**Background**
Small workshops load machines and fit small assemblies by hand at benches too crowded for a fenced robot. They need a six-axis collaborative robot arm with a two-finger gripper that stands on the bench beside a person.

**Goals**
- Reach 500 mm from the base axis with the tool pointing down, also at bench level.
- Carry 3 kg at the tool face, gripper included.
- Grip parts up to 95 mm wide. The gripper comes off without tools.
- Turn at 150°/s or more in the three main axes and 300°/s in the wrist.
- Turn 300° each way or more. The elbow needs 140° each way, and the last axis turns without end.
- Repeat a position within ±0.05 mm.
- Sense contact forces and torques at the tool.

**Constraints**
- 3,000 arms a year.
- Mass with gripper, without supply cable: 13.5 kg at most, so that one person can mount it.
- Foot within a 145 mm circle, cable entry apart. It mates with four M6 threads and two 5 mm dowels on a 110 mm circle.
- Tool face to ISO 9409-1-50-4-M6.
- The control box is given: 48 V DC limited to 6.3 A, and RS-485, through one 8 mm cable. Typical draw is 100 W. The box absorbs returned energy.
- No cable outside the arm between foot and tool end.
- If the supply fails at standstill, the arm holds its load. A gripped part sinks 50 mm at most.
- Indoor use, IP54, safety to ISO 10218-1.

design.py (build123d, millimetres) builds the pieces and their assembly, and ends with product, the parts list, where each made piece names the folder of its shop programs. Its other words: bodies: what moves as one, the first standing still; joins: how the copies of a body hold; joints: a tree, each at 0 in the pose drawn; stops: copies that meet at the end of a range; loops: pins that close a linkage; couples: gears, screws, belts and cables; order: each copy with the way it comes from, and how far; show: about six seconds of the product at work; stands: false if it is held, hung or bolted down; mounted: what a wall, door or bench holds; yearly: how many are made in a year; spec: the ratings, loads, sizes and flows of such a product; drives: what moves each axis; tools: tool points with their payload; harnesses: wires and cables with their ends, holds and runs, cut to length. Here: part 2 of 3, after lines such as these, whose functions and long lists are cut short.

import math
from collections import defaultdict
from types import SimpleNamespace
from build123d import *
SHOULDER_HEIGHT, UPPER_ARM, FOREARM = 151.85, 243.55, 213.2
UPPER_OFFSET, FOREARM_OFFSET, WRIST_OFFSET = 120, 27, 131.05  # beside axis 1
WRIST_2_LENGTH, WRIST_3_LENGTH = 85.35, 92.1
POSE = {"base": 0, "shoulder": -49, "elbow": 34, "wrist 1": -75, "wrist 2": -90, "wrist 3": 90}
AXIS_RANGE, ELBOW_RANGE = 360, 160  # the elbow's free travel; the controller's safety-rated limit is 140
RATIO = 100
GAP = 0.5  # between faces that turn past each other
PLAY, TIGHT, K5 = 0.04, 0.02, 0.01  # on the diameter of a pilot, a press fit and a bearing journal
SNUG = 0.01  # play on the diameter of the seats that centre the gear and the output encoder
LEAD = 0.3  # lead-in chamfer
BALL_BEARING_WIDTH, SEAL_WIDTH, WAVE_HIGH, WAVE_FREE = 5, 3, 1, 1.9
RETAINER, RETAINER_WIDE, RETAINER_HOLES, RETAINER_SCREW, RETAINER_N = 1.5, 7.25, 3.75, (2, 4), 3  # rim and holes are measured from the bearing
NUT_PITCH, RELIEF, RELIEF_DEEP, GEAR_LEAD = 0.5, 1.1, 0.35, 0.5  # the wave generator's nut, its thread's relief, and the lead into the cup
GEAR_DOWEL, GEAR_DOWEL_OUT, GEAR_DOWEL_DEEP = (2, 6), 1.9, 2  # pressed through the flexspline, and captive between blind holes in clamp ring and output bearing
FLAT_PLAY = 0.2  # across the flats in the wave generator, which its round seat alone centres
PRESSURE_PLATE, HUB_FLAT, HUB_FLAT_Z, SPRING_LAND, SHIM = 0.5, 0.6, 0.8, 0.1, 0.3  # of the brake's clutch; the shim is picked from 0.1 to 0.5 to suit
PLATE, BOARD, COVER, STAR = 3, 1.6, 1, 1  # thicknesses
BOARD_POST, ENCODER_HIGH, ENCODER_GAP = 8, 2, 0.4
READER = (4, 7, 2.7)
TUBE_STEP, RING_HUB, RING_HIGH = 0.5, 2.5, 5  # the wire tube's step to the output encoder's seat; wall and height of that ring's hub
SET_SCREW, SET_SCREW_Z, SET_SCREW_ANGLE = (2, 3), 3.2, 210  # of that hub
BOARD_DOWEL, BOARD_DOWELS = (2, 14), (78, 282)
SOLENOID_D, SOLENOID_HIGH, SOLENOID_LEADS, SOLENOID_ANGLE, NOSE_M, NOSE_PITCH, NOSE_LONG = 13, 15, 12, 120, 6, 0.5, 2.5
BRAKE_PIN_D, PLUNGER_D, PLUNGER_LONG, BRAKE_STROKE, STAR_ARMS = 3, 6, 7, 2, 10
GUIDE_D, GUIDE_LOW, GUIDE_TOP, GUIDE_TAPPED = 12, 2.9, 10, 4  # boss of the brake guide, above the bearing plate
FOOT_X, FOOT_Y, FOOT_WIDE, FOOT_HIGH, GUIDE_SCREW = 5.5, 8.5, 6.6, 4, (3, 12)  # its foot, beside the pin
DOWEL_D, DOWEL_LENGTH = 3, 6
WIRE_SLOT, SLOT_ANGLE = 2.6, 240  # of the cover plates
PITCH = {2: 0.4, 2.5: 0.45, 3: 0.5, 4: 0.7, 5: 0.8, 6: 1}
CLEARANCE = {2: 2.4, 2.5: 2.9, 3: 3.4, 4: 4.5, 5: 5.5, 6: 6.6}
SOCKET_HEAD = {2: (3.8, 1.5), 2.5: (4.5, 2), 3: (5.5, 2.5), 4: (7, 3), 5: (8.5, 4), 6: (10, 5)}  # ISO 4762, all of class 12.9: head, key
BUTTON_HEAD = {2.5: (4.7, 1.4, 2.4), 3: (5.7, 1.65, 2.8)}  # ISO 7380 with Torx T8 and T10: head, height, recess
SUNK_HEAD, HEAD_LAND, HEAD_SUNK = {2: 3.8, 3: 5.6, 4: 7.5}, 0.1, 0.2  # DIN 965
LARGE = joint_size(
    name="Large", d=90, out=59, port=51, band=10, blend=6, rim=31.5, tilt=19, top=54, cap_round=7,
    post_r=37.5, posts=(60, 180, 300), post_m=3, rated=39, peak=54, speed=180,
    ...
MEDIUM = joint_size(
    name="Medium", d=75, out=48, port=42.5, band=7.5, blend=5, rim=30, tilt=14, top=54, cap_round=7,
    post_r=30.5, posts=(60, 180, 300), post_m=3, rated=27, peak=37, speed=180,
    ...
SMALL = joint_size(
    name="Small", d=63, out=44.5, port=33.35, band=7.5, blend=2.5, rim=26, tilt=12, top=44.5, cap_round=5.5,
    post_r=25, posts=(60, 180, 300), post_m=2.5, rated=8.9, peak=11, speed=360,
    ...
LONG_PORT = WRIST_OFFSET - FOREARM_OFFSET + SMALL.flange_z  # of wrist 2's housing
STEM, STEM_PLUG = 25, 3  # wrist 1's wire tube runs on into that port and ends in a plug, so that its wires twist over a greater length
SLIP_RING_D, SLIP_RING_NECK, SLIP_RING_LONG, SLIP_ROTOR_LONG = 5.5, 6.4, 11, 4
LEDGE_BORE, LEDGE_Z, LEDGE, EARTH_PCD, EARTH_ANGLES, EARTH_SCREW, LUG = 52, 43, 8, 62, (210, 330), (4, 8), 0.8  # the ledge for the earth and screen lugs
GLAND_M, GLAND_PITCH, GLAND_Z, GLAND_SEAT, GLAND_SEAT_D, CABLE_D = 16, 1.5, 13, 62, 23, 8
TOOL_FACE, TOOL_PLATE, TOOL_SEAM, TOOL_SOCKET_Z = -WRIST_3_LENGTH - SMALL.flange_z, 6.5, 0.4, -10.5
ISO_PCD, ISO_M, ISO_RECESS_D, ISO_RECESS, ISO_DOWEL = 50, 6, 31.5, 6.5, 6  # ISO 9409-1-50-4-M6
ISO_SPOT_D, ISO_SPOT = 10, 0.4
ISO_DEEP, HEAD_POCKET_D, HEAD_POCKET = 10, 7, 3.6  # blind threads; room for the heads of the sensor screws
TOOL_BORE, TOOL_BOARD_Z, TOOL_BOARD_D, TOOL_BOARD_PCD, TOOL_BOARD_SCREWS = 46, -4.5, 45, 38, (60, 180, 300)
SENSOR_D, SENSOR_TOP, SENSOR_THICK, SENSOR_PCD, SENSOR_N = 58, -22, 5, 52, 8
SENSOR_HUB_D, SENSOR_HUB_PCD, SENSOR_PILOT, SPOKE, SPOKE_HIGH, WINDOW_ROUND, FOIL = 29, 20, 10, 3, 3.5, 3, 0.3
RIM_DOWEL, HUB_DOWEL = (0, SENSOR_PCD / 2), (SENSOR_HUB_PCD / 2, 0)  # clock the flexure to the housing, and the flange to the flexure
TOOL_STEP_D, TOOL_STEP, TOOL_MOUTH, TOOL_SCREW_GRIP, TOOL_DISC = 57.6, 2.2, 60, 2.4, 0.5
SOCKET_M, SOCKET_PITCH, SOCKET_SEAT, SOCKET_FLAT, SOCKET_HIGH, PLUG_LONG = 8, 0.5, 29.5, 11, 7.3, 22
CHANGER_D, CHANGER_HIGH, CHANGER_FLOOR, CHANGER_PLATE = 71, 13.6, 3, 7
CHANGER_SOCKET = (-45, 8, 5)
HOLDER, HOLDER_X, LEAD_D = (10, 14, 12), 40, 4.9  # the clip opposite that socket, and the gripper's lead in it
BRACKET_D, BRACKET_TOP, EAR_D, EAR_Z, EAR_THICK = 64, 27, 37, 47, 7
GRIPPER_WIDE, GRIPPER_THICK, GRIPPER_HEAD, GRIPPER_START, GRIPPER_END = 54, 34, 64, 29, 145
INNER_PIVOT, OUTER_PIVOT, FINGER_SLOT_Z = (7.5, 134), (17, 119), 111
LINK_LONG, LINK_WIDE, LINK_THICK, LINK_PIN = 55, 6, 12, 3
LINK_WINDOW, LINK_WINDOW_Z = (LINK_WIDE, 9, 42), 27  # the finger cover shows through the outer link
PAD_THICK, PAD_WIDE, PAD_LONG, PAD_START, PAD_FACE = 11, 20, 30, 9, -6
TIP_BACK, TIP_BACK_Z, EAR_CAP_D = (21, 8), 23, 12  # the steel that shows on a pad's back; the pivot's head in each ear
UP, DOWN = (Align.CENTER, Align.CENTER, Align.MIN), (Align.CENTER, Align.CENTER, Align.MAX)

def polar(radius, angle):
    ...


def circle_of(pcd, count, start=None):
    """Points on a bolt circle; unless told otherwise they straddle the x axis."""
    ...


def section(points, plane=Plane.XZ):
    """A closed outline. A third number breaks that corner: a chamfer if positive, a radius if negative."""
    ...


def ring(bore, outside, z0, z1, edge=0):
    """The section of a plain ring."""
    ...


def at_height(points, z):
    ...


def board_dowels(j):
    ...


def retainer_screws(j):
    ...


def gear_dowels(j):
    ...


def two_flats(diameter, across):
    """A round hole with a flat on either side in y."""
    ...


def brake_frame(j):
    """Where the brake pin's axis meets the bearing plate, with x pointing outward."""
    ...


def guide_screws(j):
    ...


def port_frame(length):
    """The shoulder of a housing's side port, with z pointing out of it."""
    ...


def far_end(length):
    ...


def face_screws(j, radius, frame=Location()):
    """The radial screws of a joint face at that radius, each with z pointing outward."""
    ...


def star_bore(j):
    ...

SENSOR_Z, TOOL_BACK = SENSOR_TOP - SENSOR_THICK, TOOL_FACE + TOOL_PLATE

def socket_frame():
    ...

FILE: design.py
def tool_flange_profile():
    step, pilot = TOOL_BACK + TOOL_STEP, (SENSOR_PILOT - PLAY) / 2
    return [(SMALL.r, TOOL_FACE, 0.8), (SMALL.r, TOOL_BACK, LEAD), (TOOL_STEP_D / 2, TOOL_BACK), (TOOL_STEP_D / 2, step), (SENSOR_D / 2 - GAP, step + GAP), (SENSOR_D / 2 - GAP, SENSOR_Z - 1, LEAD), (SENSOR_HUB_D / 2, SENSOR_Z - 1),
            (SENSOR_HUB_D / 2, SENSOR_Z), (pilot, SENSOR_Z), (pilot, SENSOR_Z + 2, LEAD), (0, SENSOR_Z + 2), (0, TOOL_FACE + ISO_RECESS), (ISO_RECESS_D / 2, TOOL_FACE + ISO_RECESS), (ISO_RECESS_D / 2, TOOL_FACE, 0.5)]


def make_tool_flange():
    with BuildPart() as flange:
        revolve(section(tool_flange_profile()), Axis.Z)
        with Locations(at_height(circle_of(ISO_PCD, 4), TOOL_FACE)):
            Cylinder(ISO_M / 2, ISO_DEEP, align=UP, mode=Mode.SUBTRACT)
            Cylinder(ISO_SPOT_D / 2, ISO_SPOT, align=UP, mode=Mode.SUBTRACT)
        with Locations(at_height(circle_of(SENSOR_PCD, SENSOR_N), SENSOR_Z - HEAD_POCKET)):
            Cylinder(HEAD_POCKET_D / 2, HEAD_POCKET, align=UP, mode=Mode.SUBTRACT)
        with Locations((ISO_PCD / 2, 0, TOOL_FACE)):
            Cylinder(ISO_DOWEL / 2, 6.5, align=UP, mode=Mode.SUBTRACT)
        with Locations((*HUB_DOWEL, SENSOR_Z)):
            Cylinder(DOWEL_D / 2, DOWEL_LENGTH / 2 + GAP, align=DOWN, mode=Mode.SUBTRACT)
        with Locations(at_height(circle_of(SENSOR_HUB_PCD, 4), SENSOR_Z - TOOL_SCREW_GRIP)):
            Hole(CLEARANCE[4] / 2)
            Cylinder(3.75, 6, align=DOWN, mode=Mode.SUBTRACT)
    return flange.part


def make_flange_disc():
    """Covers the screws in the floor of the centring recess."""
    with BuildPart() as disc:
        Cylinder(ISO_RECESS_D / 2 - 0.25, TOOL_DISC, align=UP)
    return disc.part


# ================================================================ bought parts of the drives
def make_ring(bore, outside, high, edge=LEAD):
    with BuildPart() as part:
        revolve(ring(bore, outside, 0, high, edge), Axis.Z)
    return part.part


def make_ball_inner_ring(j):
    return make_ring(j.shaft_d, j.shaft_d + 2.9, BALL_BEARING_WIDTH, 0.2)


def make_ball_outer_ring(j):
    return make_ring(j.shaft_d + 3, 2 * j.ball_r, BALL_BEARING_WIDTH)


def make_motor_encoder_ring(j):
    return make_ring(2 * j.hub_r, j.motor_ring_d, ENCODER_HIGH, 0.2)


def make_output_encoder_ring(j):
    bore = (j.tube_d - TUBE_STEP) / 2
    with BuildPart() as encoder:
        revolve(section([(bore, 0), (j.output_ring_d / 2, 0, 0.2), (j.output_ring_d / 2, ENCODER_HIGH, 0.2), (bore + RING_HUB, ENCODER_HIGH), (bore + RING_HUB, RING_HIGH, 0.2), (bore, RING_HIGH)], Plane.YZ), Axis.Z)
        with Locations(Pos(0, 0, SET_SCREW_Z) * port_frame(0)):
            Cylinder(SET_SCREW[0] / 2, j.tube_d, align=UP, mode=Mode.SUBTRACT)
    return encoder.part


def make_tube_bearing(j, side):
    """Centres the wire tube in the brake hub; its seals keep the gear's grease in."""
    outside, wide = j.tube_ball
    return make_ring(*((j.tube_d, j.tube_d + 1.9) if side == "inner" else (j.tube_d + 2, outside)), wide, 0.15)


def make_roller_outer_ring(j):
    thread, length = j.roller_screw
    with BuildPart() as outer:
        revolve(ring(j.race_d + 0.1, j.roller_d - TIGHT, j.roller_z, j.roller_top, 0.5), Axis.Z)
        with Locations(at_height(circle_of(j.roller_pcd, j.roller_n), j.roller_top - length + 2 * thread)):
            Hole(CLEARANCE[thread] / 2)
            Cylinder(SOCKET_HEAD[thread][0] / 2 + 0.3, j.roller_width, align=DOWN, mode=Mode.SUBTRACT)
    return outer.part


def flange_thread_depth(j):
    return j.flange_screw[1] - j.web + 1.5


def make_roller_inner_ring(j):
    """The heads of the flexspline's screws lie in the recess that centres the flange. It is ordered as a pair with its flexspline, their dowel holes finished together."""
    with BuildPart() as inner:
        revolve(section([(j.race_d / 2, j.flange_top, 0.5), (j.race_d / 2, j.flex_z + 0.8, 0.5), (j.boss_d / 2 + 0.02, j.flex_z + 0.8, LEAD), (j.boss_d / 2 + 0.02, j.flex_z), (j.tube_d / 2 + 0.1, j.flex_z),
                         (j.tube_d / 2 + 0.1, j.boss_screw_z, LEAD), (j.pilot_d / 2, j.boss_screw_z), (j.pilot_d / 2, j.flange_top, LEAD)]), Axis.Z)
        revolve(ring(j.teeth_d + 2, j.race_d, j.flex_z - 1, j.roller_top), Axis.Z)
        with Locations(at_height(circle_of(j.flange_pcd, j.flange_n), j.flange_top)):
            Cylinder(j.flange_screw[0] / 2, flange_thread_depth(j), align=UP, mode=Mode.SUBTRACT)
        with Locations((j.flange_pcd / 2, 0, j.flange_top)):
            Cylinder(DOWEL_D / 2, DOWEL_LENGTH / 2, align=UP, mode=Mode.SUBTRACT)
        with Locations(at_height(circle_of(j.boss_pcd, j.boss_n), j.flex_z)):
            Hole(CLEARANCE[j.boss_screw[0]] / 2)
        with Locations(at_height(gear_dowels(j), j.flex_z)):
            CounterSinkHole((GEAR_DOWEL[0] + SNUG) / 2, GEAR_DOWEL[0] / 2 + 0.2, GEAR_DOWEL_DEEP, 90)
    return inner.part


def make_circular_spline(j):
    with BuildPart() as spline:
        revolve(ring(j.teeth_d + 0.1, j.spline_d - SNUG, j.spline_z, j.wall_z, LEAD), Axis.Z)
        with Locations(circle_of(j.spline_pcd, j.spline_n, 0)):
            Hole(CLEARANCE[j.spline_screw[0]] / 2)
    return spline.part


def make_flexspline(j):
    r, boss_r, web, top = j.teeth_d / 2 - 0.05, j.boss_d / 2, j.flex_z + 1.4, j.wall_z - GAP
    with BuildPart() as cup:
        revolve(section([(j.tube_d / 2 + 0.2, j.flex_z), (boss_r, j.flex_z), (boss_r, web), (r, web, -1.5), (r, top), (r - 0.5, top, LEAD), (r - 0.5, web + 0.5, -1), (boss_r, web + 0.5),
                         (boss_r, j.flex_z + j.boss), (j.tube_d / 2 + 0.2, j.flex_z + j.boss)]), Axis.Z)
        with Locations(at_height(circle_of(j.boss_pcd, j.boss_n), j.flex_z)):
            Hole(CLEARANCE[j.boss_screw[0]] / 2)
        with Locations(at_height(gear_dowels(j), j.flex_z)):
            Hole((GEAR_DOWEL[0] - K5) / 2)
    return cup.part


def make_wave_generator(j):
    """Slides cold onto the shaft's flats, and a nut draws it against the shoulder. In the short cup that nut is sunk."""
    bore, r = two_flats(j.nose_d, j.nose_flats + FLAT_PLAY), j.teeth_d / 2 - 0.65
    with BuildPart() as generator:
        revolve(section([(0, j.spline_z), (r, j.spline_z, GEAR_LEAD), (r, j.wall_z - GAP, 0.2), (0, j.wall_z - GAP)]), Axis.Z)
        extrude(bore, j.spline_z, mode=Mode.SUBTRACT)
        chamfer(generator.faces().sort_by(Axis.Z)[-1].inner_wires()[0].edges(), 0.1)
        if j.nut_sunk:
            with Locations((0, 0, j.nut_z)):
                Cylinder(0.75 * j.nut, j.nut_sunk, align=DOWN, mode=Mode.SUBTRACT)
        for z in (j.spline_z, j.wall_z - GAP):  # the ball track of its thin bearing
            revolve(ring(0.75 * j.teeth_d, 0.89 * j.teeth_d, z - 1, z + 1), Axis.Z, mode=Mode.SUBTRACT)
    return generator.part


def make_stator(j):
    with BuildPart() as stack:
        revolve(ring(j.air_d, j.motor_d, j.stack_z, j.stack_top, 0.2), Axis.Z)
        with Locations((0, 0, j.stack_z)), PolarLocations(j.air_d / 2, 12 if j is SMALL else 18):
            Box(2.4, 1.2, j.stack, align=UP, mode=Mode.SUBTRACT)
    return stack.part


def make_windings(j):
    with BuildPart() as windings:
        for z in (j.stack_z - j.winding, j.stack_top):
            revolve(ring(j.air_d + 2.6, j.motor_d - 2 * j.motor_rim, z, z + j.winding, 0.8), Axis.Z)
    return windings.part


def make_rotor(j):
    with BuildPart() as rotor:
        revolve(ring(j.rotor_bore, j.air_d - 1, j.rotor_z, j.rotor_top, 0.2), Axis.Z)
        with Locations((0, 0, j.rotor_z)), PolarLocations(j.air_d / 2, 14 if j is SMALL else 20):
            Box(4, 0.5, j.stack + 2 * j.overhang, align=UP, mode=Mode.SUBTRACT)  # between the magnets
    return rotor.part


def make_shaft_seal(j):
    lip = j.shaft_d / 2
    with BuildPart() as seal:
        revolve(section([(j.seal_r, 0, LEAD), (j.seal_r, SEAL_WIDTH), (lip + 0.6, SEAL_WIDTH), (lip, 0.9), (lip, 0.4), (lip + 0.7, 0.4), (lip + 1.2, 2), (j.seal_r - 1, 2), (j.seal_r - 1, 0)]), Axis.Z)
    return seal.part


def make_preload_washer(j):
    """Under the front bearing, which floats in its seat."""
    rise = (WAVE_HIGH - j.wave) / 2
    rims = [Edge.make_spline([(*polar(r, a), rise + polar(rise, 3 * a)[0]) for a in range(0, 360, 10)], periodic=True) for r in (j.ball_r - 2.1, j.ball_r - 0.2)]
    with BuildPart() as washer:
        extrude(Face.make_surface_from_curves(*rims), amount=j.wave, dir=(0, 0, 1))
    return washer.part


def make_brake_washer(j):
    """A disc spring as fitted. Its cone is one and a half times its thickness, so its force hardly changes about this height."""
    bore, thick = star_bore(j) / 2, j.clutch[0]
    with BuildPart() as washer:
        revolve(section([(j.clutch_r, 0), (j.clutch_r, thick), (bore + SPRING_LAND, j.spring_high), (bore, j.spring_high), (bore, j.spring_high - thick), (j.clutch_r - SPRING_LAND, 0)]), Axis.Z)
    return washer.part


def make_brake_shim(j):
    return make_ring(2 * j.hub_r, j.shim_d, SHIM, 0)


def make_generator_nut(j):
    with BuildPart() as nut:
        with BuildSketch():
            RegularPolygon(j.nut / 2, 6, major_radius=False)
            Circle(j.nose_d / 2, mode=Mode.SUBTRACT)
        extrude(amount=j.nut_high)
    return nut.part


def make_circlip(j):
    groove, thick = j.clip
    with BuildPart() as clip:
        with BuildSketch():
            with Locations((-0.5, 0)):
                Circle(groove / 2 + 2)
            with Locations((groove / 2 + 1.5, 0)):
                RectangleRounded(4.4, 8.5, 1.5)
                Rectangle(8, 1.2, mode=Mode.SUBTRACT)
                with GridLocations(0, 4.8, 1, 2):
                    Circle(0.85, mode=Mode.SUBTRACT)
            Circle(groove / 2, mode=Mode.SUBTRACT)
        extrude(amount=thick)
    return clip.part


def make_encoder_reader():
    with BuildPart() as reader:
        Box(*READER, align=UP)
    return reader.part


def make_solenoid():
    """Stands on the brake guide at z = 0, with its threaded nose in it."""
    bore, room, top = BRAKE_PIN_D / 2, PLUNGER_D / 2 + 0.05, 1 + BRAKE_STROKE + PLUNGER_LONG
    with BuildPart() as solenoid:
        revolve(section([(0, SOLENOID_HIGH), (SOLENOID_D / 2, SOLENOID_HIGH, 0.5), (SOLENOID_D / 2, 0), (NOSE_M / 2, 0), (NOSE_M / 2, -NOSE_LONG, LEAD), (bore, -NOSE_LONG),
                         (bore, 1), (room, 1), (room, top), (0, top)]), Axis.Z)
    return solenoid.part


def make_brake_pin():
    """Pin and plunger, drawn in: the brake is released."""
    r, tip, top = (BRAKE_PIN_D - PLAY) / 2, GUIDE_LOW - GUIDE_TOP, 1 + BRAKE_STROKE + PLUNGER_LONG
    with BuildPart() as pin:
        revolve(section([(0, tip), (r, tip, LEAD), (r, top - PLUNGER_LONG), (PLUNGER_D / 2, top - PLUNGER_LONG), (PLUNGER_D / 2, top), (0, top)]), Axis.Z)
    return pin.part


def make_grommet(hole, bore):
    lip = hole / 2 + 0.65
    with BuildPart() as grommet:
        revolve(section([(bore / 2, -1, 0.2), (lip, -1, LEAD), (lip, 0), (hole / 2, 0), (hole / 2, COVER), (lip, COVER), (lip, COVER + 1, LEAD), (bore / 2, COVER + 1, 0.2)]), Axis.Z)
    return grommet.part


def make_stem_plug():
    """Squeezed into the stem, whose end is z = 0, it grips the wires."""
    bore, r = SMALL.grommet[1] / 2, SMALL.tube_d / 2 - 0.85
    with BuildPart() as plug:
        revolve(section([(bore, -1, 0.2), (r + 1, -1, LEAD), (r + 1, 0), (r, 0), (r, STEM_PLUG, LEAD), (bore, STEM_PLUG, 0.2)]), Axis.Z)
    return plug.part


def make_slip_ring_case():
    """Snaps into the cover plate, whose top is z = 0, and hangs into the wire tube. A lug in the plate's slot keeps it from turning."""
    with BuildPart() as case:
        revolve(section([(0, 1), (4.5, 1), (4.5, 0), (SLIP_RING_NECK / 2, 0), (SLIP_RING_NECK / 2, -COVER), (SLIP_RING_NECK / 2 + 0.4, -COVER), (SLIP_RING_D / 2, -COVER - 1.3),
                         (SLIP_RING_D / 2, -SLIP_RING_LONG), (1.53, -SLIP_RING_LONG), (1.53, -2), (0, -2)]), Axis.Z)
        with Locations(Rot(0, 0, SLOT_ANGLE) * Pos(2.2, 0)):
            Box(4.4, SLIP_RING_D, COVER, align=DOWN)
    return case.part


def make_slip_ring_rotor():
    hub_r, top = 2.1, -SLIP_RING_LONG - GAP
    with BuildPart() as rotor:
        revolve(section([(0, -2.1), (1.5, -2.1), (1.5, top), (hub_r, top), (hub_r, top - SLIP_ROTOR_LONG, LEAD), (0, top - SLIP_ROTOR_LONG)]), Axis.Z)
    return rotor.part


def make_slip_ring_sleeve():
    """Squeezed between rotor and wire tube, it turns the rotor."""
    return make_ring(4, SMALL.tube_d - 1.7, SLIP_ROTOR_LONG)


def make_gauge_foil():
    with BuildPart() as foil:
        with PolarLocations(0, 2, angular_range=180):
            Box(TOOL_BORE - 3, SPOKE - 0.6, FOIL, align=UP)
        with Locations((0, 10)):
            Box(9, 6, FOIL, align=UP)
    return foil.part


def make_sensor_header():
    with BuildPart() as header:
        Box(8, 3.4, TOOL_BOARD_Z - BOARD - SENSOR_TOP - FOIL, align=UP)
    return header.part


def make_o_ring(bore, cord):
    with BuildPart() as seal:
        Torus((bore + cord) / 2, cord / 2)
    return seal.part


def make_tool_socket():
    with BuildPart() as socket:
        revolve(section([(0, -7), (SOCKET_M / 2, -7, LEAD), (SOCKET_M / 2, 0), (5, 0), (5, SOCKET_HIGH, 0.5), (3.3, SOCKET_HIGH), (3.3, 0), (0, 0)]), Axis.Z)
    return socket.part


def make_lead_plug():
    with BuildPart() as plug:
        revolve(section([(0, -5), (3.3, -5, LEAD), (3.3, 0), (4.8, 0, LEAD), (4.8, 8, LEAD), (4.2, 8), (4.2, 15), (2.9, PLUG_LONG), (0, PLUG_LONG)]), Axis.Z)
    return plug.part


def make_gland():
    with BuildPart() as gland:
        revolve(section([(CABLE_D / 2, -8), (GLAND_M / 2, -8), (GLAND_M / 2, 0), (7.6, 0), (7.6, 5.5), (10.6, 5.5), (10.6, 25, -5), (CABLE_D / 2, 25)]), Axis.Z)
        with BuildSketch():
            RegularPolygon(9.5, 6, major_radius=False)
            Circle(CABLE_D / 2, mode=Mode.SUBTRACT)
        extrude(amount=3.5)
    return gland.part


# ================================================================ screws and standoffs
def screw(profile, key, top, deep, torx=False):
    with BuildPart() as part:
        revolve(section(profile), Axis.Z)
        with BuildSketch(Plane.XY.offset(top)):
            if torx:
                Circle(key / 2)
                with PolarLocations(0.56 * key, 6, 30):
                    Circle(0.2 * key, mode=Mode.SUBTRACT)
            else:
                RegularPolygon(key / 2, 6, major_radius=False)
        extrude(amount=-deep, mode=Mode.SUBTRACT)
    return part.part


def make_cap_screw(m, length):
    head, key = SOCKET_HEAD[m]
    return screw([(0, -length), (m / 2, -length, 0.12 * m), (m / 2, 0), (head / 2, 0), (head / 2, m, 0.1 * m), (0, m)], key, m, 0.55 * m)


def make_button_screw(m, length):
    head, high, key = BUTTON_HEAD[m]
    return screw([(0, -length), (m / 2, -length, 0.12 * m), (m / 2, 0), (head / 2, 0), (head / 2, 0.25), (0.38 * head, 0.75 * high, -2), (0.22 * head, high), (0, high)], key, high, 0.7 * high, torx=True)


def make_face_screw(m, length):
    head = SUNK_HEAD[m] / 2
    return screw([(0, -length), (m / 2, -length, 0.12 * m), (m / 2, m / 2 - head - HEAD_LAND), (head, -HEAD_LAND), (head, 0), (0, 0)], (m + 1) / 2, 0, 0.4 * m)


def make_set_screw(m, length):
    return screw([(0, -length), (m / 2, -length, 0.12 * m), (m / 2, 0), (0, 0)], 0.45 * m, 0, 0.4 * length)


def standoff_depth(length):
    return min(length - 1.5, 6.5)


def make_standoff(m, length, stud):
    with BuildPart() as post:
        with BuildSketch():
            RegularPolygon(2.5 if m == 3 else 2, 6, major_radius=False, rotation=30)
        extrude(amount=length)
        Cylinder(m / 2, stud, align=DOWN)
        with Locations((0, 0, length)):
            Hole(m / 2, standoff_depth(length))
    return post.part


# ================================================================ quick changer and gripper, bought
BRACKET_Z = CHANGER_HIGH + CHANGER_PLATE
BRACKET_SCREWS = circle_of(36, 4, 0)
PIVOT_STEP = (OUTER_PIVOT[0] - INNER_PIVOT[0], OUTER_PIVOT[1] - INNER_PIVOT[1])


def make_changer():
    with BuildPart() as changer:
        revolve(section([(0, -3), ((ISO_RECESS_D - PLAY) / 2, -3, 0.5), ((ISO_RECESS_D - PLAY) / 2, 0), (CHANGER_D / 2, 0, 1), (CHANGER_D / 2, CHANGER_HIGH, 1),
                         (30.5, CHANGER_HIGH, 0.5), (30.5, CHANGER_FLOOR), (0, CHANGER_FLOOR)]), Axis.Z)
        with Locations(circle_of(ISO_PCD, 4)):
            Hole(CLEARANCE[ISO_M] / 2)
        with Locations((0, -ISO_PCD / 2)):
            Hole(ISO_DOWEL / 2 + 0.02)
        with BuildSketch(Plane.XZ.offset(CHANGER_D / 2)), Locations((0, CHANGER_HIGH / 2)):  # release button
            RectangleRounded(12, 6, 1.5)
        extrude(amount=1, both=True)
    return changer.part


def make_lead_holder():
    with BuildPart() as holder:
        with Locations((HOLDER_X - 2, 0, CHANGER_HIGH / 2)):
            Box(*HOLDER)
        fillet(holder.edges().filter_by(Axis.Y).group_by(Axis.X)[-1], 2)
        Cylinder(CHANGER_D / 2, CHANGER_HIGH, align=UP, mode=Mode.SUBTRACT)
        with BuildSketch(Plane.XZ), Locations((HOLDER_X, CHANGER_HIGH / 2)):
            Circle(LEAD_D / 2)
            Rectangle(LEAD_D, LEAD_D - 1, align=(Align.MIN, Align.CENTER))
        extrude(amount=HOLDER[1], both=True, mode=Mode.SUBTRACT)
    return holder.part


def make_changer_socket():
    x, y, z = CHANGER_SOCKET
    with BuildPart() as block:
        with Locations((x + 4, y - 12, z)):
            Box(21, 24, 14)
        fillet(block.edges().filter_by(Axis.Y), 3)
        Cylinder(CHANGER_D / 2, 40, mode=Mode.SUBTRACT)
        with Locations(Pos(x, y, z) * Rot(-90, 0, 0)):
            Cylinder(3.3, 6, align=DOWN, mode=Mode.SUBTRACT)
    return block.part


def make_changer_plate():
    with BuildPart() as plate:
        revolve(section([(0, CHANGER_HIGH - 3), (30.48, CHANGER_HIGH - 3, 0.5), (30.48, CHANGER_HIGH), (BRACKET_D / 2, CHANGER_HIGH), (BRACKET_D / 2, BRACKET_Z, LEAD), (0, BRACKET_Z)]), Axis.Z)
        with Locations(at_height(BRACKET_SCREWS, BRACKET_Z - 5)):
            Hole(CLEARANCE[4] / 2)
            Cylinder(4, 6, align=DOWN, mode=Mode.SUBTRACT)
    return plate.part


def make_gripper_bracket():
    with BuildPart() as bracket:
        with BuildSketch(Plane.YZ.offset(GRIPPER_WIDE / 2)):
            with Locations((0, EAR_Z)):
                Circle(EAR_D / 2)
            Polygon((-13, BRACKET_Z + 1), (13, BRACKET_Z + 1), (EAR_D / 2 - 0.5, EAR_Z - 3), (0.5 - EAR_D / 2, EAR_Z - 3), align=None)
        extrude(amount=EAR_THICK)
        chamfer(bracket.faces().sort_by(Axis.X)[-1].edges(), 1.5)
        with BuildSketch(Plane.YZ.offset(GRIPPER_WIDE / 2 + EAR_THICK)), Locations((0, EAR_Z)):
            Circle(EAR_CAP_D / 2 + 0.5)
            Circle(EAR_CAP_D / 2, mode=Mode.SUBTRACT)
            RegularPolygon(2, 6, major_radius=False)
        extrude(amount=-1.5, mode=Mode.SUBTRACT)
        mirror(about=Plane.YZ)
        revolve(ring(8, BRACKET_D, BRACKET_Z, BRACKET_TOP, LEAD), Axis.Z)
        with Locations(at_height(BRACKET_SCREWS, BRACKET_Z)):
            Cylinder(2, BRACKET_TOP - BRACKET_Z, align=UP, mode=Mode.SUBTRACT)
    return bracket.part


def make_gripper_body():
    side = [(GRIPPER_WIDE / 2, GRIPPER_START, -8), (GRIPPER_WIDE / 2, 104, -15), (GRIPPER_HEAD / 2 + 1.5, 119, -16), (GRIPPER_HEAD / 2 - 11, GRIPPER_END, -20)]
    with BuildPart() as body:
        extrude(section([*side, *[(-x, z, r) for x, z, r in side[::-1]]]), GRIPPER_THICK / 2, both=True)
        chamfer(body.faces().filter_by(Axis.Y).edges(), 4)
        with Locations((0, 0, FINGER_SLOT_Z)):  # the fingers swing in this slot
            Box(2 * GRIPPER_HEAD, LINK_THICK + 6, 40, align=UP, mode=Mode.SUBTRACT)
        with Locations([Pos(way * x, 0, z) * Rot(90, 0, 0) for x, z in (INNER_PIVOT, OUTER_PIVOT) for way in (1, -1)]):
            Cylinder(LINK_PIN / 2, LINK_THICK + 8)
            with Locations((0, 0, LINK_THICK / 2 + 2.1), (0, 0, -LINK_THICK / 2 - 2.1)):
                Cylinder(LINK_PIN, 4)
        with Locations([Pos(way * INNER_PIVOT[0], y * GRIPPER_THICK / 2, INNER_PIVOT[1]) * Rot(90, 0, 0) for way in (1, -1) for y in (1, -1)]):
            Cylinder(1.25, 3, mode=Mode.SUBTRACT)
    return body.part


def make_dust_shield():
    """Closes the slot as far as the open fingers allow."""
    edge, (x, z) = GRIPPER_HEAD / 2, OUTER_PIVOT
    side = [(edge - 2, FINGER_SLOT_Z), (edge, z - 1), (x + 9, z - 2), (x + 3, z - 4.5)]
    with BuildPart() as shield:
        extrude(section([*side, *[(-u, v) for u, v in side[::-1]]]), LINK_THICK / 2 + 3, both=True)
    return shield.part


def make_finger_link(hub_r, window=False):
    """From its pivot along z. The hubs of the two inner links are the gear sectors that keep the fingers in step."""
    with BuildPart() as link:
        with BuildSketch(Plane.XZ):
            with Locations((0, LINK_LONG / 2)):
                Rectangle(LINK_WIDE, LINK_LONG)
            Circle(hub_r)
            with Locations((0, LINK_LONG)):
                Circle(4)
            with Locations((0, 0), (0, LINK_LONG)):
                Circle(LINK_PIN / 2 + 0.03, mode=Mode.SUBTRACT)
        extrude(amount=LINK_THICK / 2, both=True)
        with Locations((0, 0, LINK_LONG)):  # fork for the fingertip
            Box(10, 6.2, 34, mode=Mode.SUBTRACT)
        if window:
            with Locations((0, 0, LINK_WINDOW_Z)):
                Box(*LINK_WINDOW, mode=Mode.SUBTRACT)
    return link.part


def make_finger_cover():
    """Sits in the outer link; its two cheeks close the gap to the inner one."""
    with BuildPart() as cover:
        extrude(section([(0, 8, 1), (0, 50, 1), (-13.5, 58, 1), (-13.5, 16, 1)]), LINK_THICK / 2 + 1.6, both=True)
        Box(30, LINK_THICK + 0.8, LINK_LONG + 5, align=UP, mode=Mode.SUBTRACT)
        with Locations((-LINK_WIDE / 2 - 0.75, 0, 34)):
            Box(1.5, LINK_THICK + 0.8, 22)
        with Locations((0, 0, LINK_WINDOW_Z)):
            Box(*LINK_WINDOW)
    return cover.part


def make_finger_guard():
    with BuildPart() as guard:
        with Locations((-LINK_WIDE / 2 - 1.4, 0, 27)):
            Box(2.8, LINK_THICK, 32)
        chamfer(guard.faces().sort_by(Axis.X)[0].edges(), 1)
    return guard.part


def tip_back():
    return Plane.YZ * Pos(0, TIP_BACK_Z) * SlotOverall(*TIP_BACK, rotation=90)


def make_fingertip():
    """Its origin is the pin of the inner link."""
    back = tip_back()
    with BuildPart() as tip:
        with BuildSketch(Plane.XZ):
            SlotCenterPoint((PIVOT_STEP[0] / 2, PIVOT_STEP[1] / 2), (0, 0), 7)
            with Locations((0, 15)):
                Rectangle(5, 30)
        extrude(amount=3, both=True)
        extrude(back, PAD_FACE + PAD_THICK)
        with Locations([Pos(x, 0, z) * Rot(90, 0, 0) for x, z in ((0, 0), PIVOT_STEP)]):
            Cylinder(LINK_PIN / 2, LINK_THICK + 0.6)
    return tip.part


def make_finger_pad():
    back = tip_back()
    with BuildPart() as pad:
        half, end = PAD_WIDE / 2, PAD_START + PAD_LONG
        extrude(section([(-half, PAD_START, -2), (half, PAD_START, -2), (half, end, -9), (-half, end, -9)], Plane.YZ.offset(PAD_FACE)), PAD_THICK, dir=(1, 0, 0))
        chamfer(pad.faces().sort_by(Axis.X)[-1].edges(), 1.5)
        Box(5, 6, 30, align=UP, mode=Mode.SUBTRACT)
        extrude(back, PAD_FACE + PAD_THICK, mode=Mode.SUBTRACT)
    return pad.part


# ================================================================ pieces
GREY, BLUE = "#7d7a77 paint", "#8fb8dc plastic"
SIZES = (LARGE, MEDIUM, SMALL)
PIECES = {}


def made(name, material, finish, **more):
    PIECES[name] = {"folder": name.lower().replace(" ", "_"), "material": material, "finish": finish, **more}


def bought(name, sold_as, material, finish, grams, **more):
    PIECES[name] = {"bought": sold_as, "material": material, "finish": finish, "grams": grams, **more}


def thread(male, d, z0, z1, x=0, y=0, pitch=None):
    return {"male": male, "d": d, "pitch": pitch or PITCH[d], "from": [x, y, z0], "to": [x, y, z1]}

# Every screw, nut and standoff but the two earth screws is set with a locking sealant, which also closes the tapped holes that go through a wall
def cap_screw(m, length):
    PIECES[f"Screw M{m}x{length}"] = {"bought": f"ISO4762 M{m}x{length}"}
    return f"Screw M{m}x{length}"


def button_screw(m, length):
    PIECES[f"Button screw M{m}x{length}"] = {"bought": f"ISO7380 M{m}x{length}", "finish": "stainless steel"}
    return f"Button screw M{m}x{length}"


def face_screw(m, length, use="Face"):
    name = f"{use} screw M{m}x{length}"
    bought(name, f"countersunk Torx screw DIN 965 M{m}x{length}, pre-coated", "steel", "zinc steel", round(0.007 * m * m * length, 1), threads=[thread(True, m, m / 2 - SUNK_HEAD[m] / 2 - HEAD_LAND, -length)])
    return name


def standoff(m, length, stud):
    name = f"Standoff M{m}x{length}"
    bought(name, f"male-female hexagon standoff M{m} x {length} + {stud}", "brass", "nickel", round(0.02 * m * m * length, 1),
           threads=[thread(True, m, 0, -stud), thread(False, m, length, length - standoff_depth(length))])
    return name


made("Base", "aluminium 6061-T6", "anodised aluminium")
made("Base cover", "aluminium 5052-H32", "aluminium")
made("Upper tube", "aluminium 6061-T6", "anodised aluminium")
made("Forearm tube", "aluminium 6061-T6", "anodised aluminium")
made("Elbow bend", "aluminium A356", GREY)
made("Long housing", "aluminium A380", GREY)
made("Long wire tube", "stainless steel 304", "stainless steel")
made("Wrist 1 output flange", "aluminium 7075-T6", "aluminium")
made("Slip ring plate", "aluminium 5052-H32", "aluminium")
made("Wrist 3 drive board", "FR4", "green")
made("Brake guide", "sintered steel", "grey steel")
made("Tool housing", "aluminium 6061-T6", "anodised aluminium")
made("Tool board", "FR4", "green")
made("Sensor flexure", "aluminium 7075-T6", "aluminium")
made("Tool flange", "aluminium 6061-T6", "anodised aluminium")
made("Flange disc", "aluminium 5052-H32", "aluminium")
for j in SIZES:
    made(f"{j.name} housing", "aluminium A380", GREY)
    made(f"{j.name} cap", "PP", BLUE)
    made(f"{j.name} cap gasket", "foam", "black rubber")  # closed-cell EPDM
    made(f"{j.name} flat ring", "rubber NBR", "black rubber")
    made(f"{j.name} slide ring", "PTFE", "grey plastic")
    made(f"{j.name} output flange", "aluminium 7075-T6", "aluminium")
    made(f"{j.name} wire tube", "stainless steel 304", "stainless steel")
    made(f"{j.name} motor shaft", "alloy steel 42CrMo4", "steel")
    made(f"{j.name} clamp ring", "alloy steel 42CrMo4", "steel")
    made(f"{j.name} bearing plate", "aluminium 6061-T6", "aluminium")
    made(f"{j.name} brake star", "stainless spring steel 301", "stainless steel")
    made(f"{j.name} cover plate", "aluminium 5052-H32", "aluminium")
    made(f"{j.name} drive board", "FR4", "green")
    gear = f"strain wave reducer, {j.gear} with hollow wave generator on two flats, {RATIO} to 1, {j.gear_average} N m average, {j.peak} N m peak"
    motor = f"frameless torque motor {j.motor_d} x {j.stack}, bore {j.rotor_bore}, {j.torque} N m, 48 V"
    roller = f"bolted crossed roller bearing {j.tube_d} x {j.roller_d} x {j.roller_width}, sealed"
    thick, free, newtons = j.clutch
    bought(f"{j.name} brake washer", f"disc spring {2 * j.clutch_r:g} x {star_bore(j):g} x {thick}, {free} mm free, {newtons} N", "spring steel", "blackened steel", round(0.17 * thick * j.hub_r, 2), flexible=True)
    bought(f"{j.name} circular spline", gear, "ductile iron", "grey steel", j.gear_grams[0])
    bought(f"{j.name} flexspline", gear, "alloy steel", "bright steel", j.gear_grams[1])
    bought(f"{j.name} wave generator", gear, "bearing steel", "bright steel", j.gear_grams[2])
    bought(f"{j.name} generator nut", f"thin nut M{j.nose_d}x{NUT_PITCH}, hexagon {j.nut}, {j.nut_high} thick, steel", "steel", "blackened steel", round(0.044 * j.nut * j.nut_high, 1),
           threads=[thread(False, j.nose_d, 0, j.nut_high, pitch=NUT_PITCH)])
    bought(f"{j.name} stator", motor, "laminated silicon steel", "steel", j.motor_grams[0])
    bought(f"{j.name} windings", motor, "copper, potted", "copper", j.motor_grams[1])
    bought(f"{j.name} rotor", motor, "steel ring with neodymium magnets", "nickel", j.motor_grams[2])
    bought(f"{j.name} output bearing outer ring", roller, "bearing steel", "bright steel", j.roller_grams[0])
    bought(f"{j.name} output bearing inner ring", roller, "bearing steel", "bright steel", j.roller_grams[1],
           threads=[thread(False, j.flange_screw[0], j.flange_top, j.flange_top + flange_thread_depth(j), x, y) for x, y in circle_of(j.flange_pcd, j.flange_n)])
for j in (LARGE, SMALL):  # the medium joint shares the large one's fittings
    made(f"Brake hub {j.shaft_d}", "alloy steel 42CrMo4", "steel")
    made(f"Bearing retainer {j.shaft_d}", "stainless steel 304", "stainless steel")
    made(f"Pressure plate {j.shaft_d}", "spring steel", "steel")
    bought(f"Brake shim {j.shaft_d}", f"shim ring {2 * j.hub_r:g} x {j.shim_d} x {SHIM}, steel, DIN 988", "steel", "steel", round(0.0009 * j.shim_d**2, 1))
    PIECES[f"Bearing {j.ball} inner ring"] = PIECES[f"Bearing {j.ball} outer ring"] = {"bought": f"BEARING {j.ball}"}
    bought(f"Shaft seal {j.shaft_d}", f"rotary shaft seal {j.shaft_d} x {2 * j.seal_r:g} x {SEAL_WIDTH}, type G, nbr", "rubber NBR", "black rubber", 1.2)
    bought(f"Preload washer {j.shaft_d}", f"wave spring washer for a bearing bore of {2 * j.ball_r:g}, {WAVE_FREE} mm free, 30 N", "spring steel", "blackened steel", round(0.02 * j.shaft_d, 2), flexible=True)
    for side, share in (("inner", 0.005), ("outer", 0.012)):
        bought(f"Tube bearing {j.tube_d} {side} ring", f"thin ball bearing {j.tube_d} x {j.tube_ball[0]} x {j.tube_ball[1]}, sealed on both sides", "bearing steel", "bright steel", round(share * j.tube_d**2, 1))
    bought(f"Circlip {j.shaft_d}", f"shaft circlip DIN 471 {2 * j.hub_r:g} x {j.clip[1]}", "spring steel", "blackened steel", 1, flexible=True)
    bought(f"Motor encoder ring {j.shaft_d}", f"magnetic encoder ring {j.motor_ring_d}, absolute 17 bit", "steel", "dark grey plastic", 5.5 if j is LARGE else 2.9)
    seat_r = (j.tube_d - TUBE_STEP) / 2
    bought(f"Output encoder ring {j.tube_d}", f"magnetic encoder ring {j.output_ring_d} with hub, absolute 19 bit", "steel", "dark grey plastic", 5.5 if j is LARGE else 3.6,
           threads=[{"male": False, "d": SET_SCREW[0], "pitch": PITCH[SET_SCREW[0]], "from": [seat_r + RING_HUB, 0, SET_SCREW_Z], "to": [seat_r, 0, SET_SCREW_Z]}])
    bought(f"Grommet {j.tube_d}", f"slit rubber grommet {j.grommet[0]} x {j.grommet[1]} x {COVER}", "rubber NBR", "black rubber", 0.1)
bought("Motor encoder reader", "magnetic encoder read head, absolute, surface mount", "PPS", "black plastic", 0.2)
bought("Output encoder reader", "magnetic encoder read head, absolute, surface mount", "PPS", "black plastic", 0.2)
SOLENOID = f"tubular pull solenoid {SOLENOID_D} x {SOLENOID_HIGH}, 48 V 1 W holding, 15 W pulse, 1.7 N at stroke {BRAKE_STROKE}, with hardened brake pin and 1 N return spring"
bought("Brake solenoid", SOLENOID, "steel", "zinc steel", 11, threads=[thread(True, NOSE_M, 0, -NOSE_LONG, pitch=NOSE_PITCH)])
bought("Brake pin", SOLENOID, "steel", "bright steel", 2.1)
PIECES["Encoder set screw"] = {"bought": "ISO4026 M{}x{}".format(*SET_SCREW)}
PIECES["Earth screw"] = {"bought": "ISO4762 M{}x{}".format(*EARTH_SCREW), "finish": "zinc steel"}
PIECES["Board dowel"] = {"bought": "ISO2338 {}x{}".format(*BOARD_DOWEL)}
PIECES["Dowel"] = {"bought": f"ISO2338 {DOWEL_D}x{DOWEL_LENGTH}"}
bought("Gear dowel", "hardened dowel pin {} m6 x {}, steel, ISO 8734".format(*GEAR_DOWEL), "hardened steel, 60 HRC", "ground steel", 0.15)
PIECES["Tool dowel"] = {"bought": f"ISO2338 {ISO_DOWEL}x10"}
SLIP_RING = "capsule slip ring 5.5 with snap-in flange, 4 circuits, 48 V 1.5 A"
bought("Slip ring case", SLIP_RING, "PBT", "black plastic", 1)
bought("Slip ring rotor", SLIP_RING, "brass", "brass", 1)
bought("Slip ring sleeve", "silicone sleeve 4 x 6.3 x 4", "silicone", "grey rubber", 0.1)
bought("Stem plug", f"slit push-in rubber grommet for a bore of {SMALL.tube_d - 2}, cable {SMALL.grommet[1]}", "rubber NBR", "black rubber", 0.15)
PIECES["Base O-ring"] = {"bought": "ORING 80x1.5"}
bought("Strain gauge foil", "strain gauge foil with six half bridges and an unstrained one for reference, force and torque sensor", "polyimide", "#c8872a plastic", 0.3)
bought("Sensor header", "spring contact header, 2 x 5 ways", "PA6", "black plastic", 0.7)
PIECES["Flange O-ring"] = {"bought": "ORING 57x1.5"}
bought("Tool socket", "circular connector M8 A, 8 pins, panel, front mount, 30 V, 1.5 A", "brass", "nickel", 5, threads=[thread(True, SOCKET_M, 0, -7, pitch=SOCKET_PITCH)])
bought("Lead plug", "moulded cable plug M8 A, 8 pins, straight", "PA6", "black plastic", 5)
bought("Cable gland", "cable gland M16 x 1.5, nickel-plated brass, for cable 5 to 9", "brass", "nickel", 24, threads=[thread(True, GLAND_M, 0, -8, pitch=GLAND_PITCH)])
CHANGER = "quick changer with hook and latch, robot side and tool side, ISO 9409-1-50-4-M6"
bought("Quick changer", CHANGER, "aluminium", "#14458c paint", 55)
bought("Changer socket", CHANGER, "PA6", "black plastic", 5)
bought("Lead holder", CHANGER, "PA6", "black plastic", 1)
bought("Changer plate", CHANGER, "aluminium", "anodised aluminium", 80)
GRIPPER = "electric two-finger gripper with motor and lead screw, 24 V, stroke 110, 40 N"
bought("Gripper bracket", GRIPPER, "aluminium", "anodised aluminium", 100, threads=[thread(False, 4, BRACKET_Z, BRACKET_TOP, x, y) for x, y in BRACKET_SCREWS])
bought("Gripper body", GRIPPER, "aluminium", "anodised aluminium", 504)
bought("Dust shield", GRIPPER, "PA6", "black plastic", 6)
bought("Inner finger link", GRIPPER, "aluminium", "anodised aluminium", 13)
bought("Outer finger link", GRIPPER, "aluminium", "anodised aluminium", 10)
bought("Finger cover", GRIPPER, "PA6", "black plastic", 3)
bought("Finger guard", GRIPPER, "PA6", "black plastic", 2)
bought("Fingertip", GRIPPER, "steel", "stainless steel", 11)
bought("Finger pad", GRIPPER, "rubber EPDM", "black rubber", 6)

# ================================================================ the chain of frames: each joint's housing, and its output
HOUSING, OUTPUT = {}, {}
OUTPUT["base"] = Pos(0, 0, SHOULDER_HEIGHT)
HOUSING["base"] = OUTPUT["base"] * Rot(0, 0, POSE["base"] - 90)
OUTPUT["shoulder"] = HOUSING["base"] * port_frame(UPPER_OFFSET)
HOUSING["shoulder"] = OUTPUT["shoulder"] * Rot(0, 0, POSE["shoulder"] - 90)
HOUSING["elbow"] = HOUSING["shoulder"] * Pos(UPPER_ARM, 0, 0) * Rot(0, 0, 180)
OUTPUT["elbow"] = HOUSING["elbow"] * Rot(0, 0, POSE["elbow"] - 180)
BEND = OUTPUT["elbow"] * Pos(0, 0, FOREARM_OFFSET - UPPER_OFFSET)
HOUSING["wrist 1"] = BEND * Pos(FOREARM, 0, 0) * Rot(0, 180, 0)
OUTPUT["wrist 1"] = HOUSING["wrist 1"] * Rot(0, 0, 90 - POSE["wrist 1"])
HOUSING["wrist 2"] = OUTPUT["wrist 1"] * Pos(0, 0, FOREARM_OFFSET - WRIST_OFFSET) * Rot(0, -90, 0)
OUTPUT["wrist 2"] = HOUSING["wrist 2"] * Rot(0, 0, 180 - POSE["wrist 2"])
HOUSING["wrist 3"] = OUTPUT["wrist 2"] * Pos(0, 0, -WRIST_2_LENGTH) * Rot(0, -90, 0)
OUTPUT["wrist 3"] = HOUSING["wrist 3"] * Rot(0, 0, 180 - POSE["wrist 3"])
TOOL = OUTPUT["wrist 3"] * Pos(0, 0, SMALL.flange_z)
HAND = TOOL * Pos(0, 0, TOOL_FACE) * Rot(0, 0, -90) * Rot(180, 0, 0)

# axis: size, the link that carries its housing, the link that carries its output
AXES = {"base": (LARGE, "shoulder link", "foot"), "shoulder": (LARGE, "upper arm", "shoulder link"), "elbow": (MEDIUM, "upper arm", "forearm"),
        "wrist 1": (SMALL, "forearm", "wrist 1 link"), "wrist 2": (SMALL, "wrist 1 link", "wrist 2 link"), "wrist 3": (SMALL, "wrist 2 link", "tool link")}
LINKS = ["foot", "shoulder link", "upper arm", "forearm", "wrist 1 link", "wrist 2 link", "tool link"]

# ================================================================ places, joins and order of assembly
PLACES, BODIES = defaultdict(list), defaultdict(list, {link: [] for link in LINKS})
JOINS, JOINTS, STOPS, COUPLES, DRIVES, LOOPS, ORDER, UNITS = [], [], [], [], [], [], [], {}


def put(piece, place, body):
    """Notes a copy's place and body, and gives its name."""
    PLACES[piece].append(place)
    BODIES[body].append(f"{piece}-{len(PLACES[piece])}")
    return BODIES[body][-1]


def point(frame, x=0, y=0, z=0):
    return [round(v, 4) for v in (frame * Pos(x, y, z)).position]


def way(frame, x=0, y=0, z=0):
    return [round(v, 7) for v in ((frame * Pos(x, y, z)).position - frame.position).normalized()]


def step(names, frame, side, travel):
    """These copies come in along the frame's z, from that side."""
    return {"put": [names] if isinstance(names, str) else names, "from": way(frame, z=side), "travel": travel}


def screws(piece, frame, points, z, side, body, travel=70):
    return step([put(piece, frame * Pos(x, y, z) * Rot(90 - 90 * side, 0, 0), body) for x, y in points], frame, side, travel)


def slide_ring(j, frame, body):
    """It goes on its collar before the spigot does."""
    return step(put(f"{j.name} slide ring", frame, body), frame, 1, 5)


def port_of(axis):
    return HOUSING[axis] * port_frame(LONG_PORT if axis == "wrist 2" else AXES[axis][0].port)


def build_joint(axis):
    """One complete drive, put together aside as a group."""
    (j, link, driven), at, out, motor = AXES[axis], HOUSING[axis], OUTPUT[axis], f"{axis} rotor"
    u = UNITS[axis] = SimpleNamespace()

    def own(piece, body, z=0):
        return put(f"{j.name} {piece}", (out if body == driven else at) * Pos(0, 0, z), body)

    def fitting(piece, body, z, size=j.shaft_d):
        return put(f"{piece} {size}", (out if body == driven else at) * Pos(0, 0, z), body)

    def standoffs(length, stud, z):
        return step([put(standoff(j.post_m, length, stud), at * Rot(0, 0, angle) * Pos(j.post_r, 0, z), link) for angle in j.posts], at, 1, 50)

    u.housing = put("Long housing", at, link) if axis == "wrist 2" else own("housing", link)
    seal, stator, u.windings, shaft, rotor = fitting("Shaft seal", link, j.seal_z), own("stator", link), own("windings", link), own("motor shaft", motor), own("rotor", motor)
    front, rear = [[put(f"Bearing {j.ball} {side} ring", at * Pos(0, 0, z), body) for side, body in (("inner", motor), ("outer", link))] for z in (j.front_z, j.rear_z)]
    generator, flexspline, inner = own("wave generator", motor), own("flexspline", driven), own("output bearing inner ring", driven)
    if axis == "wrist 1":
        flange, tube, tube_side = put("Wrist 1 output flange", out, driven), put("Long wire tube", out, driven), -1
        u.low_grommet, u.low_z = put("Stem plug", out * Pos(0, 0, j.web_z - STEM), driven), j.web_z - STEM
        JOINS.append([u.low_grommet, tube, "press"])
    else:
        flange, tube, tube_side = own("output flange", driven), own("wire tube", driven), 1
        u.low_grommet, u.low_z = fitting("Grommet", driven, j.web_z, j.tube_d), j.web_z
        JOINS.append([u.low_grommet, flange, "snap"])
    dowel = put("Dowel", out * Pos(j.flange_pcd / 2, 0, j.flange_top - DOWEL_LENGTH / 2), driven)
    hub, clip, motor_ring = fitting("Brake hub", motor, j.star_z), fitting("Circlip", motor, j.clip_z), fitting("Motor encoder ring", motor, j.encoder_z)
    star = put(f"{j.name} brake star", at * Pos(0, 0, j.star_z) * Rot(0, 0, SOLENOID_ANGLE + 180 / STAR_ARMS), f"{axis} brake star")
    pressure, washer, shim = fitting("Pressure plate", motor, j.star_z + STAR), own("brake washer", motor, j.spring_z), fitting("Brake shim", motor, j.clip_z - SHIM)
    clamp, gear_pins = own("clamp ring", driven), [put("Gear dowel", out * Pos(x, y, j.flex_z - GEAR_DOWEL_OUT), driven) for x, y in gear_dowels(j)]
    steady = [put(f"Tube bearing {j.tube_d} {side} ring", at * Pos(0, 0, j.shaft_top), body) for side, body in (("inner", driven), ("outer", motor))]
    u.board = put("Wrist 3 drive board", at * Pos(0, 0, j.board_z), link) if axis == "wrist 3" else own("drive board", link, j.board_z)
    plate, board_pins = own("bearing plate", link), [put("Board dowel", at * Pos(x, y, j.plate_z), link) for x, y in board_dowels(j)]
    encoder = at * Pos(0, 0, j.ring_z) * Rot(0, 0, SET_SCREW_ANGLE)
    set_screw = encoder * Pos(0, 0, SET_SCREW_Z) * port_frame((j.tube_d - TUBE_STEP - SNUG) / 2 + SET_SCREW[1])
    readers = [put("Motor encoder reader", at * Pos(-(j.motor_ring_d + READER[0]) / 2 - ENCODER_GAP, 0, j.board_z - READER[2]), link),
               put("Output encoder reader", at * Pos(-(j.output_ring_d + READER[0]) / 2 - ENCODER_GAP, 0, j.board_top), link)]
    brake = at * brake_frame(j) * Pos(0, 0, GUIDE_TOP)
    u.solenoid, pin = put("Brake solenoid", brake, link), put("Brake pin", brake, f"{axis} brake pin")
    if axis == "wrist 3":
        cover = put("Slip ring plate", at * Pos(0, 0, j.cover_z), link)
        u.slip_ring = [put(f"Slip ring {part}", at * Pos(0, 0, j.cover_z + COVER), body) for part, body in (("case", link), ("rotor", driven))]
        sleeve = put("Slip ring sleeve", at * Pos(0, 0, j.cover_z + COVER - SLIP_RING_LONG - GAP - SLIP_ROTOR_LONG), driven)
        JOINS.extend([[u.slip_ring[0], cover, "snap"], [sleeve, u.slip_ring[1], "press"], [sleeve, tube, "press"]])
        centre = [{"group": "slip ring", "steps": [{"put": u.slip_ring}, step(sleeve, at, -1, 10)]}, step("@slip ring", at, 1, 30)]
    else:
        cover, u.top_grommet = own("cover plate", link, j.cover_z), fitting("Grommet", link, j.cover_z, j.tube_d)
        JOINS.append([u.top_grommet, cover, "snap"])
        centre = [step(u.top_grommet, at, 1, 30)]

    ORDER.append({"group": axis, "steps": [
        {"put": [u.housing]}, step(seal, at, 1, 80), step([stator, u.windings], at, 1, 70),
        # The rotor is built as a cartridge. Bearings and hub are pressed on by their inner rings, and the clutch is shimmed and tried with a torque gauge.
        {"group": f"{axis} shaft", "steps": [
            {"put": [shaft]}, step(rotor, at, 1, 40), step(front, at, -1, 25),
            {"group": f"{axis} plate", "steps": [{"put": [plate]}, step(board_pins, at, 1, 10), step(rear, at, 1, 15), step(fitting("Bearing retainer", link, j.rear_top), at, 1, 15),
                                                 screws(face_screw(*RETAINER_SCREW, "Retainer"), at, retainer_screws(j), j.rear_top + RETAINER - HEAD_SUNK, 1, link, 20)]},
            step(f"@{axis} plate", at, 1, 25), *[step(part, at, 1, 25) for part in (hub, steady, star, pressure, washer, shim, clip, motor_ring)]]},
        step(fitting("Preload washer", link, j.preload_z), at, 1, 80), step(f"@{axis} shaft", at, 1, 90),
        screws(cap_screw(j.post_m, 8), at, [polar(j.post_r, angle) for angle in j.plate_screws], j.plate_top, 1, link), standoffs(BOARD_POST, 8, j.plate_top),
        step(generator, at, -1, 50), step(own("generator nut", motor, j.nose_z), at, -1, 50),
        # The two splines are meshed first, on the bench. The generator enters them last, while the shaft is turned slowly.
        # A dial on the cup, which still stands free, proves the mesh central before the output bearing closes the bore.
        {"group": f"{axis} splines", "steps": [{"put": [flexspline]}, step(gear_pins, at, -1, 10), step(clamp, at, 1, 30), step(own("circular spline", link), at, 1, 10)]},
        step(f"@{axis} splines", at, -1, 50), screws(cap_screw(*j.spline_screw), at, circle_of(j.spline_pcd, j.spline_n, 0), j.spline_z, -1, link),
        # The flange's dowel is pressed in on the bench, with the inner ring's back on the anvil, so that the rollers take none of the force.
        {"group": f"{axis} output bearing", "steps": [{"put": [inner, own("output bearing outer ring", link)]}, step(dowel, at, -1, 15)]}, step(f"@{axis} output bearing", at, -1, 30),
        screws(cap_screw(*j.roller_screw), at, circle_of(j.roller_pcd, j.roller_n), j.roller_top - j.roller_screw[1] + 2 * j.roller_screw[0], -1, link),
        screws(cap_screw(*j.boss_screw), out, circle_of(j.boss_pcd, j.boss_n), j.boss_screw_z, -1, driven),
        {"group": f"{axis} flange", "steps": [{"put": [flange]}, step(tube, at, tube_side, 90), step(u.low_grommet, at, -1, 15)]}, step(f"@{axis} flange", at, -1, 110),
        screws(cap_screw(*j.flange_screw), out, circle_of(j.flange_pcd, j.flange_n), j.web_z, -1, driven),
        step(put("Brake guide", at * brake_frame(j), link), at, 1, 50), screws(cap_screw(*GUIDE_SCREW), at, guide_screws(j), j.plate_top + FOOT_HIGH, 1, link),
        {"group": f"{axis} board", "steps": [{"put": [u.board]}, step(readers[0], at, -1, 10), step(readers[1], at, 1, 10)]}, step(f"@{axis} board", at, 1, 50),
        # The solenoid follows the board, whose hole does not pass its leads.
        step([u.solenoid, pin], at, 1, 40), standoffs(j.cover_post, min(j.cover_post - 1, 6), j.board_top),
        step(put(f"Output encoder ring {j.tube_d}", encoder, driven), at, 1, 40), step(put("Encoder set screw", set_screw, driven), set_screw, 1, 4),
        step(cover, at, 1, 40), *centre, standoffs(j.cap_post, min(j.cap_post - 1, 6), j.cover_z + COVER), slide_ring(j, port_of(axis), link)]})
    JOINS.extend([[seal, u.housing, "press"], [stator, u.housing, "glue"], [rotor, shaft, "glue"], [front[0], shaft, "press"], [rear[0], shaft, "press"],
                  [steady[1], hub, "press"], [dowel, inner, "press"], [tube, flange, "press"], [hub, shaft, "press"], [clip, hub, "snap"],
                  [motor_ring, hub, "glue"], *[[board_pin, plate, "press"] for board_pin in board_pins], *[[reader, u.board, "solder"] for reader in readers],
                  *[[gear_pin, flexspline, "press"] for gear_pin in gear_pins], [gear_pins[0], clamp, "press"]])

    number = list(AXES).index(axis)
    line = {"at": point(at), "axis": way(at, z=1 if number < 3 else -1)}
    reach = ELBOW_RANGE if axis == "elbow" else AXIS_RANGE
    JOINTS.insert(number, {"name": axis, "type": "hinge", "on": LINKS[number], "moves": LINKS[number + 1], **line, **({} if axis == "wrist 3" else {"range": [-reach - POSE[axis], reach - POSE[axis]]})})
    JOINTS.append({"name": motor, "type": "hinge", "on": link, "moves": motor, **line})
    # The star turns with the motor, and slips only when the pin stops it at speed. Both its faces run in clutch grease, friction 0.10 to 0.15:
    # the large, medium and small joints then slip at 60 to 91, 39 to 58 and 12.6 to 19 N m, over their ratings and under their gears' momentary limits of 110, 71 and 25.
    # The shim sets the spring's height within 0.03 mm, and so its force within 3 %; 0.08 mm of wear costs 9 % at most.
    JOINTS.append({"name": f"{axis} brake clutch", "type": "hinge", "on": motor, "moves": f"{axis} brake star", **line, "holds_by": [pressure, star]})
    # The coil holds the pin in; without current the solenoid's own spring pushes it between the star's arms
    JOINTS.append({"name": f"{axis} brake", "type": "slide", "on": link, "moves": f"{axis} brake pin", "at": point(brake), "axis": way(at, z=-1), "range": [0, BRAKE_STROKE], "holds_by": [u.solenoid, pin]})
    STOPS.extend({"joint": f"{axis} brake", "at": end, "between": [pin, u.solenoid]} for end in (0, BRAKE_STROKE))
    COUPLES.append({"follows": motor, "drive": axis, "ratio": RATIO if driven == LINKS[number] else -RATIO, "between": [generator, flexspline], "unit": True})
    # Rated: the lesser of the gear's mean torque over a cycle and what the motor gives through it at 70 %.
    DRIVES.append({"joint": axis, "by": [stator, rotor], "rated": j.rated, "peak": j.peak, "speed": j.speed, "brake": True})


def close_face(j, frame, body):
    """Screws a collar to the spigot in it, and covers the screws with the flat ring."""
    for place in face_screws(j, j.collar_r - HEAD_SUNK, frame):
        ORDER.append(step(put(face_screw(*j.face_screw), place, body), place, 1, 14))
    ORDER.append({"put": [put(f"{j.name} flat ring", frame, body)], "in_place": "opened"})  # it is endless, and is stretched over the joint


def build_tool_end():
    body, board_z = "tool link", TOOL_BOARD_Z - BOARD
    u = UNITS["tool"] = SimpleNamespace(board=put("Tool board", TOOL * far_end(TOOL_BOARD_Z), body), socket=put("Tool socket", TOOL * socket_frame(), body))
    header, foil = put("Sensor header", TOOL * Pos(0, 10, SENSOR_TOP + FOIL), body), put("Strain gauge foil", TOOL * Pos(0, 0, SENSOR_TOP), body)
    flexure, flange, disc = put("Sensor flexure", TOOL, body), put("Tool flange", TOOL, body), put("Flange disc", TOOL * Pos(0, 0, TOOL_FACE + ISO_RECESS - TOOL_DISC), body)
    dowels = [put("Dowel", TOOL * Pos(*place, z - DOWEL_LENGTH / 2), body) for place, z in ((RIM_DOWEL, SENSOR_TOP), (HUB_DOWEL, SENSOR_Z))]
    ORDER.extend([
        step(dowels[0], TOOL, -1, 20), {"group": "tool board", "steps": [{"put": [u.board]}, step(header, TOOL, -1, 20)]}, step("@tool board", TOOL, -1, 40),
        screws(button_screw(2.5, 5), TOOL, [polar(TOOL_BOARD_PCD / 2, angle) for angle in TOOL_BOARD_SCREWS], board_z, -1, body), step(u.socket, TOOL * socket_frame(), 1, 15),
        {"group": "sensor", "steps": [{"put": [flexure]}, step(foil, TOOL, 1, 10)]}, step("@sensor", TOOL, -1, 30),
        screws(cap_screw(3, 10), TOOL, circle_of(SENSOR_PCD, SENSOR_N), SENSOR_Z, -1, body),
        {"group": "tool flange", "steps": [{"put": [flange]}, step(dowels[1], TOOL, 1, 10), step(put("Flange O-ring", TOOL * Pos(0, 0, TOOL_BACK + 1.3), body), TOOL, 1, 15)]}, step("@tool flange", TOOL, -1, 20),
        screws(cap_screw(4, 8), TOOL, circle_of(SENSOR_HUB_PCD, 4), SENSOR_Z - TOOL_SCREW_GRIP, -1, body), step(disc, TOOL, -1, 15)])
    JOINS.extend([[header, u.board, "solder"], [foil, flexure, "glue"], [disc, flange, "glue"], [dowels[0], "Tool housing-1", "press"], [dowels[1], flange, "press"]])


LEAD_ENDS = [TOOL * socket_frame() * Pos(0, 0, SOCKET_HIGH), HAND * Pos(CHANGER_SOCKET) * Rot(-90, 0, 0)]
